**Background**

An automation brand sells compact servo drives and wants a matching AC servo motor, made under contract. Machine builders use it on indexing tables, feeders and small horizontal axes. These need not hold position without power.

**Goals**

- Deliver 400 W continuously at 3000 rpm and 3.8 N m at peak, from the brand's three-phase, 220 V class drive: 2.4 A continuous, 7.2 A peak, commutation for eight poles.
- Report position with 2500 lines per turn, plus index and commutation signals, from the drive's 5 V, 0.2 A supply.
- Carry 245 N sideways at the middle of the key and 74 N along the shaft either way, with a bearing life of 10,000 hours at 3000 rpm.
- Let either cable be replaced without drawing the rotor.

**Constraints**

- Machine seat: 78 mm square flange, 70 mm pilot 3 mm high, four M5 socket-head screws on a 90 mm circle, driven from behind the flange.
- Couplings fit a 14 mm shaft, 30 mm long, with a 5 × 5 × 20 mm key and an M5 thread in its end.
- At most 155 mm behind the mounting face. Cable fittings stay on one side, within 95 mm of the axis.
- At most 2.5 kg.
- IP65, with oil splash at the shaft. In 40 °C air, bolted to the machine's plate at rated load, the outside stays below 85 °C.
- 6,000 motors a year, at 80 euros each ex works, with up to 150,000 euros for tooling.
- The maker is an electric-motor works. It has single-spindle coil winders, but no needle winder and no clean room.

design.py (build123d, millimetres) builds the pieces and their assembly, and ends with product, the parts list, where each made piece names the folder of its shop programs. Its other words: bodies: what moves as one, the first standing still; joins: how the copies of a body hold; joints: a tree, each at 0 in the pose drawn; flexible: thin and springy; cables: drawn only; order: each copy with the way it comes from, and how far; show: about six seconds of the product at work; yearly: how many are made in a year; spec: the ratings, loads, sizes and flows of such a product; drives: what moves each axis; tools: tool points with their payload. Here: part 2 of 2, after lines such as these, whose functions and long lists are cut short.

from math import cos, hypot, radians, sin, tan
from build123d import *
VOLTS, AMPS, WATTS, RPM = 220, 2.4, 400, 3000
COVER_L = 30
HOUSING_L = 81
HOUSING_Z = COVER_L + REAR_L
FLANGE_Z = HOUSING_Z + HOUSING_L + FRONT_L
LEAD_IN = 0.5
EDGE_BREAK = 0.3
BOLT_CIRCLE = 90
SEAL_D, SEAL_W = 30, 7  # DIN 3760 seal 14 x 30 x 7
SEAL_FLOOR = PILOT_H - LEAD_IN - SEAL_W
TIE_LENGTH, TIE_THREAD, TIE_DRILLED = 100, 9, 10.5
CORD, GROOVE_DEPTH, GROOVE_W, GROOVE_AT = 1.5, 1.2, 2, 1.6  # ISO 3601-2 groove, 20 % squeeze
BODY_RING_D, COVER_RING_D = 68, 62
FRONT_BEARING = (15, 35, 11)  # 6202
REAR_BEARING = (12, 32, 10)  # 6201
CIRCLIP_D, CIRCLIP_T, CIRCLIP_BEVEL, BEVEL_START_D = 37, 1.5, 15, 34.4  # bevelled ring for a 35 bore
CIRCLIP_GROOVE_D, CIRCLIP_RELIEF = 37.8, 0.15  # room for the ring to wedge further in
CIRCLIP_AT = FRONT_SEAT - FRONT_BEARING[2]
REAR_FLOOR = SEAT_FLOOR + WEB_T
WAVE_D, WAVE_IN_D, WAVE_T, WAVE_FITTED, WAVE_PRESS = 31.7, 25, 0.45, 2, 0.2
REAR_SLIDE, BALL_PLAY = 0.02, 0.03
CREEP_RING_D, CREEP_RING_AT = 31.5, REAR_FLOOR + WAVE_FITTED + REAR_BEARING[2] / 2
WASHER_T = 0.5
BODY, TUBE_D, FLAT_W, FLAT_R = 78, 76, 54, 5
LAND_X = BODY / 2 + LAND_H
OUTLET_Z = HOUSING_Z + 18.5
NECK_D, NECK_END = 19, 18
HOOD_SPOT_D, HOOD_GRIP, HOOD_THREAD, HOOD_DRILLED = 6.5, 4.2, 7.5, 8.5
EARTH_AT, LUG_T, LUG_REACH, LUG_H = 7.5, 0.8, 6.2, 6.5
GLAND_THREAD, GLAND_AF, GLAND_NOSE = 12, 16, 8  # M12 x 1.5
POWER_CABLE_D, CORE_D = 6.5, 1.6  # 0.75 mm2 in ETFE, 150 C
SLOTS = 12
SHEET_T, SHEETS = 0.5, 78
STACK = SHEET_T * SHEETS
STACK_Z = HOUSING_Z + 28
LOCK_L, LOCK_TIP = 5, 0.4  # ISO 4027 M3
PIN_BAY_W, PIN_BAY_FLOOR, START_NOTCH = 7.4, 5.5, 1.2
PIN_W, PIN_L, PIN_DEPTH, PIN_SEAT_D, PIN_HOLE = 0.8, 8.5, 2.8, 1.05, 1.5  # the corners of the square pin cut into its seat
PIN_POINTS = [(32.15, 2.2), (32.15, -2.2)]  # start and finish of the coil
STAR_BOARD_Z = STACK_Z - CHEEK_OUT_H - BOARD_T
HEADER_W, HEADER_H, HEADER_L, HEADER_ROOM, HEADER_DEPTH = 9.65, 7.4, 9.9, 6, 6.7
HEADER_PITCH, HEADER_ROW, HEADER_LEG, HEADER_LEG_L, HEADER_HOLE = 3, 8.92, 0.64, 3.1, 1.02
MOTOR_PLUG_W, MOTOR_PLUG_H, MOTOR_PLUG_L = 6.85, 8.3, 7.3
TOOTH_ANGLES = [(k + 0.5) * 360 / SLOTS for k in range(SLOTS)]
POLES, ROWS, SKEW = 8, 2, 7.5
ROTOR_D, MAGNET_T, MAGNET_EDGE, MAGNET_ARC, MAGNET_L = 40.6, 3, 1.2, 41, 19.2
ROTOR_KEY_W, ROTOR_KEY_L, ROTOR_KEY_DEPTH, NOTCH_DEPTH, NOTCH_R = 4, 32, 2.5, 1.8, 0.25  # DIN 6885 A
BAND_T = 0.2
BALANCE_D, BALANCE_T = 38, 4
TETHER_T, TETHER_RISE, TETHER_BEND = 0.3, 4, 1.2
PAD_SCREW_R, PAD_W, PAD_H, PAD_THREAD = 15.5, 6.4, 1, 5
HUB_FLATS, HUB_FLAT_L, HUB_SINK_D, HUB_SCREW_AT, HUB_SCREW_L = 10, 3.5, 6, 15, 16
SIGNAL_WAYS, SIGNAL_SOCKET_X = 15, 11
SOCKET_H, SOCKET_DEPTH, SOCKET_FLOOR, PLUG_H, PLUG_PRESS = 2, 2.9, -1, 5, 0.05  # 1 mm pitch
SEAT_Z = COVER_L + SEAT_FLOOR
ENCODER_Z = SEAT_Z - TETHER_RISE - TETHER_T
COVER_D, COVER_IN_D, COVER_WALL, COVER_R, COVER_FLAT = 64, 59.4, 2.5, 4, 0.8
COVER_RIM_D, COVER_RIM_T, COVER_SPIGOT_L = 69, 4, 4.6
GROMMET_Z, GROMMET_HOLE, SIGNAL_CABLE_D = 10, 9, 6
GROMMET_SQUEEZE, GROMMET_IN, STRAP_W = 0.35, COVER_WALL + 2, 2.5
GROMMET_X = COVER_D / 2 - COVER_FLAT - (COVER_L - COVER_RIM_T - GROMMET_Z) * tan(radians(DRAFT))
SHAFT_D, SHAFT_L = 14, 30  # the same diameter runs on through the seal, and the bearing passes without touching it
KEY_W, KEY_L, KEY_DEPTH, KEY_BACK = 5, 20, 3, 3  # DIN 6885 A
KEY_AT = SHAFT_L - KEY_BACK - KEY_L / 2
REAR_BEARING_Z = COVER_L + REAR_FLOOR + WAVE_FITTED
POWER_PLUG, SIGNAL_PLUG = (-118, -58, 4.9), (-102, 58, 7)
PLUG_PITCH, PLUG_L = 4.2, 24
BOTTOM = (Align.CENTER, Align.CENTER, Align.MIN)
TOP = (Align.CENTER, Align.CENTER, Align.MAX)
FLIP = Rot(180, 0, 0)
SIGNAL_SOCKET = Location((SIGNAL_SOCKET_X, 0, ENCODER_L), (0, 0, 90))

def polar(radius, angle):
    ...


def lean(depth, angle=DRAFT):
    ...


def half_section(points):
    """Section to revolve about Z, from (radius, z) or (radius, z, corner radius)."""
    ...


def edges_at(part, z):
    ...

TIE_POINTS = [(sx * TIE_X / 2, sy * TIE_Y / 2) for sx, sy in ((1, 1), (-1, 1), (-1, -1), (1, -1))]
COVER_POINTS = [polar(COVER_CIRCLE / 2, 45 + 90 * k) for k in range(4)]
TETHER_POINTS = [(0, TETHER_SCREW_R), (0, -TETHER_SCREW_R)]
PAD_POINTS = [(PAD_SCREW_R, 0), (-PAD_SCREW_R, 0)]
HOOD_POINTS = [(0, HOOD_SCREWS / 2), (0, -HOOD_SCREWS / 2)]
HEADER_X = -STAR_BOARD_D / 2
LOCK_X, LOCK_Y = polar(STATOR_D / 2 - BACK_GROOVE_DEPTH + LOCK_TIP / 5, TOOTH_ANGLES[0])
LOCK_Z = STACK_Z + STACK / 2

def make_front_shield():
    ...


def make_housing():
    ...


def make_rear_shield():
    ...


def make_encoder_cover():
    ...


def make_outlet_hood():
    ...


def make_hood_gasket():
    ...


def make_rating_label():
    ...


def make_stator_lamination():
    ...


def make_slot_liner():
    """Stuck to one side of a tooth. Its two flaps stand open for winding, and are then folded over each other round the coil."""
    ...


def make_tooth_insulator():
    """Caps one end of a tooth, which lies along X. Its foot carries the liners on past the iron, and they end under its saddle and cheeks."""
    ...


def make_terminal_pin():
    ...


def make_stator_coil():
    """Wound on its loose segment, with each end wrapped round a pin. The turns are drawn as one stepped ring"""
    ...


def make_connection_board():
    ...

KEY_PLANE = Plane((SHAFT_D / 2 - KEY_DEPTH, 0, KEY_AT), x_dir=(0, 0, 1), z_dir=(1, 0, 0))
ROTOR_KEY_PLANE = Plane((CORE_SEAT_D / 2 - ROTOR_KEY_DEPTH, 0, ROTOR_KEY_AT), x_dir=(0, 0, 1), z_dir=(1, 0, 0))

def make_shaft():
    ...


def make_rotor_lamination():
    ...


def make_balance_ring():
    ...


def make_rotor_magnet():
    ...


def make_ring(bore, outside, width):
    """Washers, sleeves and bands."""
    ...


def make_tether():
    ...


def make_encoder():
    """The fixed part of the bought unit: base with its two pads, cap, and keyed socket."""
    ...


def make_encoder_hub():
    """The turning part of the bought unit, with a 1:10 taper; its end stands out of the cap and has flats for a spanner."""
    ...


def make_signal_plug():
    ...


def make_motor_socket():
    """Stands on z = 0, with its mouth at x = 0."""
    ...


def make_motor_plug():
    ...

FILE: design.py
def make_cable_plug(columns, rows):
    """Lies along Y, with the cable at y = 0."""
    width, height = columns * PLUG_PITCH + 1.4, rows * PLUG_PITCH + 1.4
    with BuildPart() as plug:
        with BuildSketch(Plane.XZ):
            RectangleRounded(width, height, 0.8)
        extrude(amount=-(PLUG_L - 10))
        with BuildSketch(Plane.XZ.offset(-PLUG_L)):
            with GridLocations(PLUG_PITCH, PLUG_PITCH, columns, rows):
                RectangleRounded(3.6, 3.6, 0.6)
                Circle(1.1, mode=Mode.SUBTRACT)
        extrude(amount=10)
        # latch, which also keys it
        with BuildSketch(Plane.YZ):
            with Locations((0, height / 2)):
                Polygon((8, 0), (11, 0), (11, 1.5), (19, 1.5), (19, 0.5), (21, 1.5), (21, 2.6), (3, 2.6), (3, 1.5), (8, 1.5), align=None)
        extrude(amount=2, both=True)
    return plug.part


def ball_track(bore, outside):
    """Pitch radius and ball radius of a deep-groove bearing."""
    return (bore + outside) / 4, 0.14 * (outside - bore)


def make_inner_ring(bore, outside, width):
    pitch, ball = ball_track(bore, outside)
    with BuildPart() as ring:
        add(make_ring(bore, 2 * pitch - 1.3 * ball, width))
        chamfer(ring.edges().filter_by(GeomType.CIRCLE).group_by(SortBy.RADIUS)[0], EDGE_BREAK)
        with Locations((0, 0, width / 2)):
            Torus(pitch, ball + BALL_PLAY, mode=Mode.SUBTRACT)
    return ring.part


def make_outer_ring(bore, outside, width):
    """With its row of balls, drawn as a ring, and two shields."""
    pitch, ball = ball_track(bore, outside)
    with BuildPart() as ring:
        with BuildSketch(Plane.XZ) as section:
            with Locations((outside / 2, width / 2)):
                Rectangle(outside / 2 - pitch - 0.65 * ball, width, align=(Align.MAX, Align.CENTER))
            chamfer(section.vertices().group_by(Axis.X)[-1], EDGE_BREAK)
            with Locations((pitch, width / 2)):
                Circle(ball)
            with Locations((pitch + EDGE_BREAK, LEAD_IN), (pitch + EDGE_BREAK, width - LEAD_IN)):
                Rectangle(1.3 * ball, EDGE_BREAK)
        revolve(axis=Axis.Z)
    return ring.part


def make_retaining_ring():
    with BuildPart() as ring:
        with BuildSketch():
            Circle(CIRCLIP_D / 2)
            with Locations((0.8, 0)):
                Circle(CIRCLIP_D / 2 - 2.6, mode=Mode.SUBTRACT)
            with Locations(polar(15.2, 20), polar(15.2, -20)):
                Circle(2.2)
                Circle(1.25, mode=Mode.SUBTRACT)
            Polygon((0, 0), polar(CIRCLIP_D, -12), polar(CIRCLIP_D, 12), align=None, mode=Mode.SUBTRACT)
        extrude(amount=CIRCLIP_T)
        revolve(half_section([(BEVEL_START_D / 2, 0), (CIRCLIP_GROOVE_D / 2, 0),
                              (CIRCLIP_GROOVE_D / 2, lean((CIRCLIP_GROOVE_D - BEVEL_START_D) / 2, CIRCLIP_BEVEL))]), Axis.Z, mode=Mode.SUBTRACT)
    return ring.part


def make_wave_washer():
    """Three waves, drawn a little higher than the gap that they press in, and without the overlap of the ends"""
    swing = (WAVE_FITTED + WAVE_PRESS - WAVE_T) / 2
    rims = [Edge.make_spline([Vector(*polar(d / 2, a), swing * (1 - cos(radians(3 * a)))) for a in range(0, 360, 10)], periodic=True)
            for d in (WAVE_IN_D, WAVE_D)]
    with BuildPart() as washer:
        add(Solid.extrude(Face.make_surface_from_curves(*rims), (0, 0, WAVE_T)))
    return washer.part


def make_shaft_seal():
    """Open side up: case, membrane, and the lip with its garter spring."""
    case, lip = SEAL_D / 2 + 0.1, SHAFT_D / 2 - 0.1
    with BuildPart() as seal:
        revolve(half_section([(lip + 0.2, 0), (case - 0.5, 0), (case, 0.8), (case, SEAL_W - 0.3), (case - 0.3, SEAL_W), (case - 1.2, SEAL_W),
                              (case - 1.5, 1.8, 0.6), (lip + 3.2, 1.8, 0.6), (lip + 3.2, 3.6), (lip + 3.9, 4.4), (lip + 3.9, 6.2, 0.6),
                              (lip + 1.7, 6.2), (lip, 4.8), (lip + 1.4, 2.2), (lip + 1.4, 1.2), (lip + 0.2, 0.5)]), Axis.Z)
    return seal.part


def make_o_ring(bore):
    with BuildPart() as ring:
        Torus((bore + CORD) / 2, CORD / 2)
    return ring.part


def make_key(width, length):
    with BuildPart() as key:
        with BuildSketch():
            SlotOverall(length, width)
        extrude(amount=width)
        chamfer(key.edges().filter_by(Plane.XY), 0.25)
    return key.part


def make_gland():
    with BuildPart() as gland:
        with BuildSketch(Plane.XY.offset(1.8), Plane.XY.offset(9)):
            RegularPolygon(GLAND_AF / 2, 6, major_radius=False)
        extrude(amount=5)
        # thread, sealing washer, collar, body and dome
        revolve(half_section([(0, -GLAND_NOSE), (GLAND_THREAD / 2 - 0.8, -GLAND_NOSE), (GLAND_THREAD / 2, 0.8 - GLAND_NOSE),
                              (GLAND_THREAD / 2, 0), (8.5, 0), (8.5, 0.8), (NECK_D / 2, 0.8), (NECK_D / 2, 1.8), (6.5, 1.8), (6.5, 9),
                              (7.8, 9), (7.8, 22, 3.5), (0, 22)]), Axis.Z)
        Hole(POWER_CABLE_D / 2)
    return gland.part


def make_grommet():
    """The outside of the wall is z = 0."""
    neck, bore = GROMMET_HOLE / 2 + GROMMET_SQUEEZE, SIGNAL_CABLE_D / 2
    with BuildPart() as grommet:
        revolve(half_section([(bore, -GROMMET_IN), (neck - 0.6, -GROMMET_IN), (neck + 0.5, -COVER_WALL), (neck, -COVER_WALL), (neck, 0),
                              (6, 0), (6, 2, 0.8), (4.8, 2), (bore + 0.8, 14), (bore, 14)]), Axis.Z)
    return grommet.part


def make_cable_tie():
    """Drawn tight on the sheath; its head is too large for the grommet's hole."""
    with BuildPart() as tie:
        with BuildSketch():
            Circle(SIGNAL_CABLE_D / 2 + 1)
            Rectangle(4.5, SIGNAL_CABLE_D / 2 + 4, align=(Align.CENTER, Align.MAX))
            Circle(SIGNAL_CABLE_D / 2 - 0.1, mode=Mode.SUBTRACT)
        extrude(amount=-STRAP_W)
    return tie.part


def make_earth_lug():
    """Its barrel stands upright."""
    with BuildPart() as lug:
        with BuildSketch():
            Circle(4)
            Rectangle(LUG_REACH, 2.4, align=(Align.MAX, Align.CENTER))
        extrude(amount=LUG_T)
        with Locations((-LUG_REACH, 0)):
            Cylinder(CORE_D / 2 + 0.6, LUG_H, align=BOTTOM)
            with Locations((0, 0, LUG_H)):
                Hole(CORE_D / 2 - 0.1, LUG_H - 2 * LUG_T)
        Hole(4.3 / 2)
    return lug.part


def make_cap_screw(size, length):
    head, key = {3: (5.5, 2.5), 4: (7, 3)}[size]  # ISO 4762
    with BuildPart() as screw:
        Cylinder(size / 2, length, align=TOP)
        Cylinder(head / 2, size, align=BOTTOM)
        chamfer(edges_at(screw, size) + edges_at(screw, -length), size / 10)
        with BuildSketch(Plane.XY.offset(size)):
            RegularPolygon(key / 2, 6, major_radius=False)
        extrude(amount=-0.55 * size, mode=Mode.SUBTRACT)
    return screw.part


def make_set_screw():
    """Its cone point is z = 0."""
    r, tip = 3 / 2, LOCK_TIP / 2
    with BuildPart() as screw:
        revolve(half_section([(0, 0), (tip, 0), (r, r - tip), (r, LOCK_L - EDGE_BREAK), (r - EDGE_BREAK, LOCK_L), (0, LOCK_L)]), Axis.Z)
        with BuildSketch(Plane.XY.offset(LOCK_L)):
            RegularPolygon(1.5 / 2, 6, major_radius=False)
        extrude(amount=-2, mode=Mode.SUBTRACT)
    return screw.part


def make_pan_screw(size, length):
    head, height = {2.5: (5, 2.1), 4: (8, 3.1)}[size]  # ISO 7045
    with BuildPart() as screw:
        Cylinder(size / 2, length, align=TOP)
        Cylinder(head / 2, height, align=BOTTOM)
        chamfer(edges_at(screw, -length), size / 10)
        fillet(edges_at(screw, height), 0.55 * height)
        with BuildSketch(Plane.XY.offset(height)):
            with PolarLocations(0, 2, angular_range=180):
                Rectangle(size, size / 4)
        extrude(amount=-0.6 * height, mode=Mode.SUBTRACT)
    return screw.part


# ---------------------------------------------------------------- assembly

ON_FLANGE = Pos(Z=FLANGE_Z)
ON_ENCODER = Pos(Z=ENCODER_Z) * FLIP
ON_OUTLET = Location((-LAND_X, 0, OUTLET_Z), (0, -90, 0))
ON_EARTH = ON_OUTLET * Pos(X=EARTH_AT)
ON_HEADER = Pos(HEADER_X, 0, STAR_BOARD_Z) * FLIP
ON_GROMMET = Location((-GROMMET_X, 0, GROMMET_Z), (0, -90, 0))
ON_TEETH = [Location((0, 0, STACK_Z), (0, 0, angle)) for angle in TOOTH_ANGLES]
PACK = SHEETS // ROWS
MAGNET_ANGLES = [(0.5 - row) * SKEW + k * 360 / POLES for row in range(ROWS) for k in range(POLES)]


if __name__ == "__main__":
    stator_lamination, rotor_lamination = make_stator_lamination(), make_rotor_lamination()
    liner, insulator, pin, coil = make_slot_liner(), make_tooth_insulator(), make_terminal_pin(), make_stator_coil()
    magnet, balance_ring, body_ring = make_rotor_magnet(), make_balance_ring(), make_o_ring(BODY_RING_D)
    lock_washer, tether_washer = make_ring(4.3, 9, WASHER_T), make_ring(3.2, 7, WASHER_T)
    tie_screw, screw_3x10, screw_3x8, pad_screw = make_cap_screw(4, TIE_LENGTH), make_cap_screw(3, 10), make_cap_screw(3, 8), make_pan_screw(2.5, 4)
    assembly = Compound(children=[
        ON_FLANGE * make_front_shield(),  # Front shield-1
        Pos(Z=HOUSING_Z) * make_housing(),  # Housing-1
        Pos(Z=COVER_L) * make_rear_shield(),  # Rear shield-1
        Pos(Z=COVER_L) * FLIP * make_encoder_cover(),  # Encoder cover-1
        Pos(Z=HOUSING_Z + HOUSING_L - GROOVE_AT - GROOVE_W / 2) * body_ring,  # Body O-ring-1
        Pos(Z=HOUSING_Z + GROOVE_AT + GROOVE_W / 2) * body_ring,  # Body O-ring-2
        Pos(Z=COVER_L + GROOVE_AT + GROOVE_W / 2) * make_o_ring(COVER_RING_D),  # Cover O-ring-1
        *[Pos(*p, COVER_L) * FLIP * lock_washer for p in TIE_POINTS],  # Lock washer
        *[Pos(*p, COVER_L - WASHER_T) * FLIP * tie_screw for p in TIE_POINTS],  # Tie screw
        *[Pos(*p, COVER_L - COVER_RIM_T) * FLIP * screw_3x10 for p in COVER_POINTS],  # Cover screw
        Location((BODY / 2, 0, HOUSING_Z + HOUSING_L / 2), (0, 90, 0)) * make_rating_label(),  # Rating label-1

        *[tooth * Pos(Z=k * SHEET_T) * stator_lamination for tooth in ON_TEETH for k in range(SHEETS)],  # Stator lamination
        *[tooth * Pos(Z=STACK / 2) * liner for tooth in ON_TEETH],  # Slot liner
        *[tooth * Pos(Z=STACK / 2) * FLIP * liner for tooth in ON_TEETH],  # Slot liner
        *[tooth * Pos(Z=STACK) * insulator for tooth in ON_TEETH],  # Tooth insulator
        *[tooth * FLIP * insulator for tooth in ON_TEETH],  # Tooth insulator
        *[tooth * Pos(*p, PIN_DEPTH - PIN_BAY_FLOOR) * pin for p in PIN_POINTS for tooth in ON_TEETH],  # Terminal pin
        *[tooth * coil for tooth in ON_TEETH],  # Stator coil
        Pos(Z=STAR_BOARD_Z) * make_connection_board(),  # Connection board-1
        ON_HEADER * make_motor_socket(),  # Motor socket-1
        Location((LOCK_X, LOCK_Y, LOCK_Z), (0, 90, 0)) * make_set_screw(),  # Stator screw-1

        ON_FLANGE * make_shaft(),  # Shaft-1
        ON_FLANGE * KEY_PLANE.location * make_key(KEY_W, KEY_L),  # Key-1
        ON_FLANGE * ROTOR_KEY_PLANE.location * make_key(ROTOR_KEY_W, ROTOR_KEY_L),  # Rotor key-1
        *[Pos(Z=STACK_Z + k * SHEET_T) * rotor_lamination for k in range(PACK)],  # Rotor lamination
        *[Pos(Z=STACK_Z + (k + 1) * SHEET_T) * FLIP * rotor_lamination for k in range(PACK, SHEETS)],  # Rotor lamination
        *[Location((0, 0, STACK_Z + k // POLES * (STACK - MAGNET_L)), (0, 0, angle)) * magnet for k, angle in enumerate(MAGNET_ANGLES)],  # Rotor magnet
        Pos(Z=STACK_Z) * make_ring(ROTOR_D, ROTOR_D + 2 * BAND_T, STACK),  # Magnet band-1
        Pos(Z=STACK_Z + STACK) * balance_ring,  # Balance ring-1
        Pos(Z=STACK_Z - BALANCE_T) * balance_ring,  # Balance ring-2

        ON_FLANGE * Pos(Z=SEAL_FLOOR) * make_shaft_seal(),  # Shaft seal-1
        ON_FLANGE * Pos(Z=CIRCLIP_AT) * make_inner_ring(*FRONT_BEARING),  # Front bearing inner ring-1
        ON_FLANGE * Pos(Z=CIRCLIP_AT) * make_outer_ring(*FRONT_BEARING),  # Front bearing outer ring-1
        ON_FLANGE * Pos(Z=CIRCLIP_AT - CIRCLIP_T) * make_retaining_ring(),  # Retaining ring-1
        Pos(Z=REAR_BEARING_Z) * make_inner_ring(*REAR_BEARING),  # Rear bearing inner ring-1
        Pos(Z=REAR_BEARING_Z) * make_outer_ring(*REAR_BEARING),  # Rear bearing outer ring-1
        Pos(Z=COVER_L + REAR_FLOOR) * make_wave_washer(),  # Wave washer-1
        Pos(Z=COVER_L + CREEP_RING_AT) * make_o_ring(CREEP_RING_D),  # Bearing O-ring-1

        ON_HEADER * make_motor_plug(),  # Motor plug-1
        ON_OUTLET * make_hood_gasket(),  # Hood gasket-1
        ON_OUTLET * make_outlet_hood(),  # Outlet hood-1
        *[ON_OUTLET * Pos(*p, HOOD_GRIP) * screw_3x10 for p in HOOD_POINTS],  # Hood screw
        ON_OUTLET * Location((0, 0, NECK_END), (0, 0, -15)) * make_gland(),  # Cable gland-1
        ON_EARTH * make_earth_lug(),  # Earth lug-1
        ON_EARTH * Pos(Z=LUG_T) * lock_washer,  # Lock washer-5
        ON_EARTH * Pos(Z=LUG_T + WASHER_T) * make_pan_screw(4, 8),  # Earth screw-1
        Location(POWER_PLUG, (0, 0, 180)) * make_cable_plug(2, 2),  # Power plug-1

        Pos(Z=SEAT_Z) * FLIP * make_tether(),  # Tether-1
        *[Pos(*p, SEAT_Z - TETHER_T) * FLIP * tether_washer for p in TETHER_POINTS],  # Tether washer
        *[Pos(*p, SEAT_Z - TETHER_T - WASHER_T) * FLIP * screw_3x8 for p in TETHER_POINTS],  # Tether screw
        ON_ENCODER * make_encoder(),  # Encoder-1
        ON_ENCODER * make_encoder_hub(),  # Encoder hub-1
        *[ON_ENCODER * Pos(*p, -TETHER_T) * FLIP * pad_screw for p in PAD_POINTS],  # Carrier screw
        ON_ENCODER * Pos(Z=HUB_SCREW_AT) * make_cap_screw(3, HUB_SCREW_L),  # Hub screw-1
        ON_ENCODER * SIGNAL_SOCKET * make_signal_plug(),  # Signal plug-1
        ON_GROMMET * make_grommet(),  # Grommet-1
        ON_GROMMET * Pos(Z=-GROMMET_IN) * make_cable_tie(),  # Cable tie-1
        Pos(SIGNAL_PLUG) * make_cable_plug(5, 3),  # Encoder plug-1
    ])


def copies(piece, last, first=1):
    return [f"{piece}-{k}" for k in range(first, last + 1)]


def put(names, way=None, travel=None, **more):
    step = {"put": [names] if isinstance(names, str) else names, **more}
    return {**step, "from": list(way), "travel": travel} if way else step


def cable(diameter, finish, *stations):
    return {"d": diameter, "finish": finish, "through": [["stator", list(point), list(way)] for point, way in stations]}


def spot(place, *point):
    return tuple((place * Pos(*point)).position)


FRONT, REAR, LEFT, RIGHT = (0, 0, 1), (0, 0, -1), (-1, 0, 0), (1, 0, 0)
SHEATH_END = -LAND_X - NECK_END + GLAND_NOSE
SIGNAL_SHEATH_END = -GROMMET_X + COVER_WALL + 5
PLUG_TOP = SOCKET_FLOOR + PLUG_H


def phase_lead(colour, way, place):
    """From the cable's sheath to its way in the motor plug."""
    y, z = (HEADER_PITCH / 2 * v for v in way)
    return cable(CORE_D, f"{colour} plastic", ((SHEATH_END, CORE_D * place[0], OUTLET_Z + CORE_D * place[1]), RIGHT),
                 (spot(ON_HEADER, -MOTOR_PLUG_L, y, HEADER_H / 2 + z), RIGHT))


def signal_core(k, colour):
    """One of the fourteen cores and the screen's drain wire, in a loop that lets the cover be lifted off to reach the plug."""
    x, y, z = spot(ON_ENCODER * SIGNAL_SOCKET, SIGNAL_WAYS // 2 - k, 0.2, PLUG_TOP)
    out, up = (2 - k // 3) * 0.9, (k % 3 - 1) * 0.9
    loop = [((*polar(radius + out, angle), height + up), (*polar(1, angle - 90), 0)) for radius, angle, height in ((21, 120, z), (24, 55, z - 2))]
    return cable(0.7, f"{colour} plastic", ((SIGNAL_SHEATH_END, out, GROMMET_Z + up), RIGHT), *loop,
                 ((x + 8.5 + out, y + 4, z - 3), (0, -1, 0)), ((x + 3, y, z - 3), LEFT), ((x, y, z), FRONT))


CORE_COLOURS = ("red", "black", "blue", "light blue", "green", "light green", "yellow", "orange",
                "brown", "beige", "grey", "dark grey", "white", "purple", "silver")
ENCODER_UNIT = "optical servo encoder 40 x 20 with bearings, 9 mm 1:10 taper, 2500 lines, ABZ and 8-pole UVW line drivers, 5 V 0.2 A, 105 C"
SEGMENTS = [copies("Stator lamination", (k + 1) * SHEETS, k * SHEETS + 1) for k in range(SLOTS)]
PACKS = [copies("Rotor lamination", (k + 1) * PACK, k * PACK + 1) for k in range(ROWS)]
MAGNETS, COILS = copies("Rotor magnet", ROWS * POLES), copies("Stator coil", SLOTS)
LINERS, INSULATORS, PINS = (copies(piece, 2 * SLOTS) for piece in ("Slot liner", "Tooth insulator", "Terminal pin"))


def stacked(sheets):
    return [put(sheets[0]), *[put(sheet, FRONT, 10) for sheet in sheets[1:]]]


def wound_tooth(k):
    """The segment is stacked to its height and baked, capped, pinned and lined, and then wound on its own."""
    sides = [(*polar(1, TOOTH_ANGLES[k] + turn), 0) for turn in (90, -90)]
    return {"group": f"tooth {k + 1}", "steps": [
        *stacked(SEGMENTS[k]), put(INSULATORS[k], FRONT, 15), put(INSULATORS[SLOTS + k], REAR, 15), put(PINS[k::SLOTS], REAR, 15),
        *[put(liner, side, 15) for liner, side in zip(LINERS[k::SLOTS], sides)], put(COILS[k], in_place="wound")]}


product = {
    "name": "AC servo motor 400 W 3000 rpm",
    "yearly": 6000,
    "pieces": {
        "Front shield": {"folder": "front_shield", "material": "aluminium A380", "finish": "aluminium", "inside": "black paint"},
        "Housing": {"folder": "housing", "material": "aluminium 6063-T6", "finish": "black anodised"},
        "Rear shield": {"folder": "rear_shield", "material": "aluminium A380", "finish": "black paint"},
        "Encoder cover": {"folder": "encoder_cover", "material": "aluminium A380", "finish": "black paint"},
        "Outlet hood": {"folder": "outlet_hood", "material": "aluminium A380", "finish": "black paint"},
        "Hood gasket": {"folder": "hood_gasket", "material": "rubber NBR", "finish": "black rubber"},
        "Rating label": {"folder": "rating_label", "material": "PET", "finish": "light grey plastic"},
        # the strip is bought with its insulating bonding varnish on both faces
        "Stator lamination": {"folder": "stator_lamination", "material": "electrical steel M400-50A", "finish": "steel"},
        "Rotor lamination": {"folder": "rotor_lamination", "material": "electrical steel M400-50A", "finish": "steel"},
        "Tooth insulator": {"folder": "tooth_insulator", "material": "PBT-GF30 V0", "finish": "#e6dfc8 plastic"},
        "Connection board": {"folder": "connection_board", "material": "FR4", "finish": "green plastic"},
        "Shaft": {"folder": "shaft", "material": "steel C45", "finish": "steel"},
        "Balance ring": {"folder": "balance_ring", "material": "aluminium 6061-T6", "finish": "aluminium"},
        "Tether": {"folder": "tether", "material": "stainless spring steel 301", "finish": "stainless steel"},

        # of coil and magnet band only the wire and the tape are bought, and the maker winds them in place
        "Stator coil": {"bought": "enamelled copper winding wire IEC 60317-13, 0.63 mm grade 2, 7 m for 62 turns", "material": "copper",
                        "finish": "copper", "grams": 19.8},
        "Slot liner": {"bought": "self-adhesive aramid laminate IEC 60626, class F 155 C, 0.2 x 29 x 44, cut and creased",
                       "finish": "white plastic", "grams": 0.28},
        "Terminal pin": {"bought": "tinned square bobbin pin 0.8 x 8.5", "material": "phosphor bronze", "finish": "tin"},
        "Rotor magnet": {"bought": "NdFeB N45SH arc magnet 13 x 19.2 x 3, nickel plated", "finish": "nickel", "grams": 4.6},
        "Magnet band": {"bought": "aramid banding tape with epoxy, 0.2 thick", "finish": "#c9a83a plastic", "grams": 1.3},
        "Key": {"bought": "parallel key DIN 6885 A 5x5x20", "material": "steel C45", "finish": "steel"},
        "Rotor key": {"bought": "parallel key DIN 6885 A 4x4x32", "material": "steel C45", "finish": "steel"},
        "Shaft seal": {"bought": "radial shaft seal DIN 3760 AS 14x30x7 NBR", "material": "rubber NBR", "finish": "black rubber", "grams": 6},
        # internal clearance C3, for the tight fits
        "Front bearing inner ring": {"bought": "BEARING 6202"},
        "Front bearing outer ring": {"bought": "BEARING 6202"},
        "Rear bearing inner ring": {"bought": "BEARING 6201"},
        "Rear bearing outer ring": {"bought": "BEARING 6201"},
        "Retaining ring": {"bought": "bevelled internal circlip 35x1.5, 15 degrees", "material": "spring steel", "finish": "blackened steel", "flexible": True},
        "Wave washer": {"bought": "overlap wave spring washer 25 x 31.7 x 0.45, free height 3.8, 120 N at 2", "material": "spring steel",
                        "finish": "blackened steel", "flexible": True},
        "Body O-ring": {"bought": f"ORING {BODY_RING_D}x{CORD}"},
        "Cover O-ring": {"bought": f"ORING {COVER_RING_D}x{CORD}"},
        "Bearing O-ring": {"bought": f"ORING {CREEP_RING_D}x{CORD}"},
        "Tie screw": {"bought": f"ISO4762 M4x{TIE_LENGTH}"},
        "Lock washer": {"bought": "DIN137 M4"},
        "Cover screw": {"bought": "ISO4762 M3x10"},
        "Hood screw": {"bought": "ISO4762 M3x10"},
        "Hub screw": {"bought": f"ISO4762 M3x{HUB_SCREW_L}"},
        "Tether screw": {"bought": "ISO4762 M3x8"},
        "Carrier screw": {"bought": "ISO7045 M2.5x4"},
        "Tether washer": {"bought": "ISO7089 M3"},
        "Stator screw": {"bought": "cone point set screw ISO 4027 M3x5", "material": "alloy steel 42CrMo4", "finish": "blackened steel",
                         "threads": [{"male": True, "d": 3, "pitch": 0.5, "from": [0, 0, LOCK_L], "to": [0, 0, (3 - LOCK_TIP) / 2]}]},
        "Earth screw": {"bought": "ISO7045 M4x8"},
        "Earth lug": {"bought": "crimp ring terminal M4, 1 mm2, angled 90 degrees", "material": "copper", "finish": "tin"},
        "Cable gland": {"bought": "polyamide cable gland M12x1.5 IP68 with sealing washer, for 3 to 6.5", "material": "PA6", "finish": "black plastic",
                        "threads": [{"male": True, "d": GLAND_THREAD, "pitch": 1.5, "from": [0, 0, 0], "to": [0, 0, -GLAND_NOSE]}]},
        "Grommet": {"bought": "strain relief grommet moulded on 6 mm cable, for a 9 mm hole", "material": "rubber NBR", "finish": "black rubber"},
        "Cable tie": {"bought": "heat-stabilised cable tie 2.5 x 100, cut flush", "material": "PA6", "finish": "black plastic"},
        "Encoder": {"bought": ENCODER_UNIT, "finish": "dark grey plastic", "grams": 55,
                    "threads": [{"male": False, "d": 2.5, "pitch": 0.45, "from": [*p, 0], "to": [*p, PAD_THREAD]} for p in PAD_POINTS]},
        "Encoder hub": {"bought": ENCODER_UNIT, "finish": "brass", "grams": 15},
        "Signal plug": {"bought": "keyed wire-to-board plug, 15 ways, 1 mm pitch, 50 V 1 A, 105 C", "finish": "white plastic", "grams": 0.2},
        "Motor socket": {"bought": "Micro-Fit 3.0 right-angle header 43045-0400, 600 V 8.5 A, 105 C", "finish": "black plastic", "grams": 1},
        "Motor plug": {"bought": "Micro-Fit 3.0 plug 43025-0400, 600 V 8.5 A, 105 C", "material": "PA6", "finish": "black plastic", "grams": 0.8},
        "Power plug": {"bought": "Mini-Universal MATE-N-LOK plug, 4 ways, 600 V 9 A", "finish": "white plastic", "grams": 3},
        "Encoder plug": {"bought": "Mini-Universal MATE-N-LOK plug, 15 ways", "finish": "white plastic", "grams": 7},
    },
    "bodies": {
        "stator": ["Housing-1"],
        "rotor": ["Shaft-1", "Key-1", "Rotor key-1", *PACKS[0], *PACKS[1], *MAGNETS, "Magnet band-1", *copies("Balance ring", 2),
                  "Front bearing inner ring-1", "Rear bearing inner ring-1", "Encoder hub-1", "Hub screw-1"],
    },
    "joins": [
        # the sheets are baked into twelve segments and two rotor packs by their bonding varnish
        *[[a, b, "glue"] for sheets in SEGMENTS + PACKS for a, b in zip(sheets, sheets[1:])],
        *[[insulator, SEGMENTS[k % SLOTS][-1 if k < SLOTS else 0], "press"] for k, insulator in enumerate(INSULATORS)],
        *[[pin, INSULATORS[SLOTS + k % SLOTS], "press"] for k, pin in enumerate(PINS)],
        *[[liner, insulator, "glue"] for k, liner in enumerate(LINERS) for insulator in INSULATORS[k % SLOTS::SLOTS]],
        *[[pin, piece, "solder"] for k, pin in enumerate(PINS) for piece in (COILS[k % SLOTS], "Connection board-1")],
        ["Motor socket-1", "Connection board-1", "solder"],
        # dip varnish bonds the coils to their teeth
        *[[COILS[k % SLOTS], insulator, "glue"] for k, insulator in enumerate(INSULATORS)],
        *[[sheets[-1], "Housing-1", "glue"] for sheets in SEGMENTS],
        *[[sheets[end], "Shaft-1", "glue"] for sheets in PACKS for end in (0, -1)],
        *[[piece, "Shaft-1", "press"] for piece in (*copies("Balance ring", 2), "Key-1", "Rotor key-1", "Front bearing inner ring-1",
                                                    "Rear bearing inner ring-1")],
        ["Front bearing outer ring-1", "Front shield-1", "press"],
        *[[magnet, f"Balance ring-{ROWS - k // POLES}", "glue"] for k, magnet in enumerate(MAGNETS)],
        *[["Magnet band-1", magnet, "glue"] for magnet in MAGNETS],
        ["Shaft seal-1", "Front shield-1", "press"],
        *[[screw, f"{piece}-1", "glue"] for name, count, piece in (
            ("Hub screw", 1, "Shaft"), ("Stator screw", 1, "Housing"), ("Hood screw", 2, "Housing"), ("Cover screw", 4, "Rear shield"),
            ("Tether screw", 2, "Rear shield"), ("Carrier screw", 2, "Encoder"))
          for screw in copies(name, count)],
        # held by its contacts and friction lock
        ["Signal plug-1", "Encoder-1", "press"],
        ["Motor plug-1", "Motor socket-1", "snap"],
        ["Rating label-1", "Housing-1", "glue"],
    ],
    "joints": [{"name": "shaft", "type": "hinge", "on": "stator", "moves": "rotor", "at": [0, 0, FLANGE_Z], "axis": [0, 0, 1]}],
    "drives": [{"joint": "shaft", "by": ["Stator coil-1", "Rotor magnet-1"], "rated": 1.27, "peak": 3.8, "speed": RPM * 360 / 60, "brake": False}],
    # the rated axial shaft load of 74 N
    "tools": [{"on": "Shaft-1", "at": [0, 0, FLANGE_Z + SHAFT_L], "payload_kg": 7.5}],
    # Supply rails, both from the external servo drive:
    #   three phases, 220 V class, 2.4 A rated and 7.2 A peak: power plug, 4 x 0.75 mm2 cable, gland, cores U (red), V (white) and W (black)
    #     to ways 1, 3 and 4 of motor plug and socket (way 2 is empty), connection board, four coils in series a phase, star point;
    #     the earth core to its screw in the housing
    #   5 V, 0.2 A: encoder plug, screened cable of seven pairs, grommet, signal plug, encoder
    # The encoder's A, B, Z, U, V and W return to the drive's encoder input as RS-422 pairs in the same cable.
    # The losses, about 54 W at rated load (29 W in the copper), leave by the fins and through the flange into the machine's plate:
    #   in air at 40 C the frame reaches about 77 C, the encoder 87 C and the winding 90 C.
    # There is no brake or fan. The drive holds the fuses and the current limit, and the stop circuit opens its supply contactor.
    "cables": [
        cable(POWER_CABLE_D, "black rubber", ((SHEATH_END, 0, OUTLET_Z), LEFT), ((-88, 0, OUTLET_Z), LEFT),
              ((POWER_PLUG[0], -16, OUTLET_Z / 2), (0, -0.6, -0.8)), (POWER_PLUG, (0, -1, 0))),
        phase_lead("red", (-1, -1), (0.9, 0)), phase_lead("white", (-1, 1), (0, -0.9)), phase_lead("black", (1, 1), (-0.9, 0)),
        cable(CORE_D, "green yellow plastic", ((SHEATH_END, 0, OUTLET_Z + 0.9 * CORE_D), RIGHT), (spot(ON_EARTH, -LUG_REACH, 0, LUG_H - 1), RIGHT)),
        cable(SIGNAL_CABLE_D, "black rubber", ((SIGNAL_SHEATH_END, 0, GROMMET_Z), LEFT), ((-50, 0, GROMMET_Z), LEFT),
              ((-78, 9, 8), (-0.8, 0.6, 0)), (SIGNAL_PLUG, (0, 1, 0))),
        *[signal_core(k, colour) for k, colour in enumerate(CORE_COLOURS)],
    ],
    "order": [
        *[wound_tooth(k) for k in range(SLOTS)],
        {"group": "board", "steps": [put("Connection board-1"), put("Motor socket-1", REAR, 10)]},
        # the ring is closed round a mandrel; the board drops over the pointed pins onto the insulators, and is soldered from the open side
        {"group": "wound stator", "steps": [put("@tooth 1"), *[put(f"@tooth {k + 1}", FRONT, 60) for k in range(1, SLOTS)], put("@board", REAR, 15)]},
        put("Housing-1"), put("@wound stator", REAR, 80), put("Stator screw-1", RIGHT, 10),
        # each pack is stacked on a keyed mandrel, to its height within half a sheet
        *[{"group": f"pack {k + 1}", "steps": stacked(sheets)} for k, sheets in enumerate(PACKS)],
        # the balance rings go on hot; the banded rotor is magnetised, north and south in turn, and balanced
        {"group": "rotor", "steps": [
            put("Shaft-1"), put("Balance ring-1", REAR, 90), put("Rotor key-1", RIGHT, 10), put("@pack 2", REAR, 90), put("@pack 1", REAR, 70),
            put("Balance ring-2", REAR, 50), *[put(magnet, (*polar(1, angle), 0), 15) for magnet, angle in zip(MAGNETS, MAGNET_ANGLES)],
            put("Magnet band-1", in_place="wound"), put(["Rear bearing inner ring-1", "Rear bearing outer ring-1"], REAR, 35)]},
        # the shield is warmed, so that the bearing, wetted with retaining compound, drops onto its shoulder
        {"group": "front end", "steps": [
            put("Front shield-1"), put(["Front bearing inner ring-1", "Front bearing outer ring-1"], REAR, 25),
            put("Retaining ring-1", REAR, 15), put("Body O-ring-1", REAR, 10), put("@rotor", REAR, 60)]},
        put("@front end", FRONT, 105),
        {"group": "rear end", "steps": [
            put("Rear shield-1"), put("Wave washer-1", FRONT, 20), put("Bearing O-ring-1", FRONT, 15), put("Body O-ring-2", FRONT, 15)]},
        put("@rear end", REAR, 35),
        put(copies("Lock washer", 4), REAR, 15), put(copies("Tie screw", 4), REAR, 105),
        # the power cable comes made up, with gasket, hood and loose gland pushed back along it; the gland is tightened last
        put("Motor plug-1", LEFT, 25), put("Earth lug-1", LEFT, 15), put("Lock washer-5", LEFT, 15), put("Earth screw-1", LEFT, 20),
        put("Hood gasket-1", LEFT, 15), put("Outlet hood-1", LEFT, 15), put(copies("Hood screw", 2), LEFT, 30), put("Cable gland-1", LEFT, 15),
        {"group": "encoder", "steps": [put(["Encoder-1", "Encoder hub-1"]), put("Tether-1", FRONT, 15), put(copies("Carrier screw", 2), FRONT, 15)]},
        # direct current holds the rotor; a spanner on the hub's flats turns it to the commutation zero and holds it while its screw
        # is tightened; the tether's slots trim it
        put("@encoder", REAR, 20), put("Hub screw-1", REAR, 30), put(copies("Tether washer", 2), REAR, 35), put(copies("Tether screw", 2), REAR, 35),
        # the encoder cable passes the cover before its contacts are latched into the signal plug
        {"group": "cover", "steps": [
            put("Encoder cover-1"), put("Grommet-1", LEFT, 15), put("Cable tie-1", in_place="tied"), put("Cover O-ring-1", FRONT, 10)]},
        put("Signal plug-1", REAR, 10), put("@cover", REAR, 35), put(copies("Cover screw", 4), REAR, 40),
        put("Shaft seal-1", FRONT, 40), put("Key-1", RIGHT, 10), put("Rating label-1", RIGHT, 10),
        put(["Power plug-1", "Encoder plug-1"], FRONT, 10),
    ],
    "show": [{"move": {"shaft": 90}, "seconds": 0.7}, {"move": {"shaft": 180}, "seconds": 0.7}, {"move": {"shaft": 270}, "seconds": 0.7},
             {"move": {"shaft": 0}, "seconds": 1}, {"move": {"shaft": 1440}, "seconds": 3, "steady": True}],
    "spec": {
        "grams": 2070,
        "volts": VOLTS, "watts": WATTS, "ip": 65,
        "mates": [["Front shield-1", f"PCD {BOLT_CIRCLE}"], ["Shaft-1", "M5"]],
        "loads": [{"on": "Shaft-1", "newtons": 245, "way": [0, 1, 0], "at": [0, 0, FLANGE_Z + KEY_AT]},
                  {"on": "Shaft-1", "newtons": 74, "way": [0, 0, -1], "at": [0, 0, FLANGE_Z + SHAFT_L]},
                  {"joint": "shaft", "newton_metres": 3.8}],
    },
}
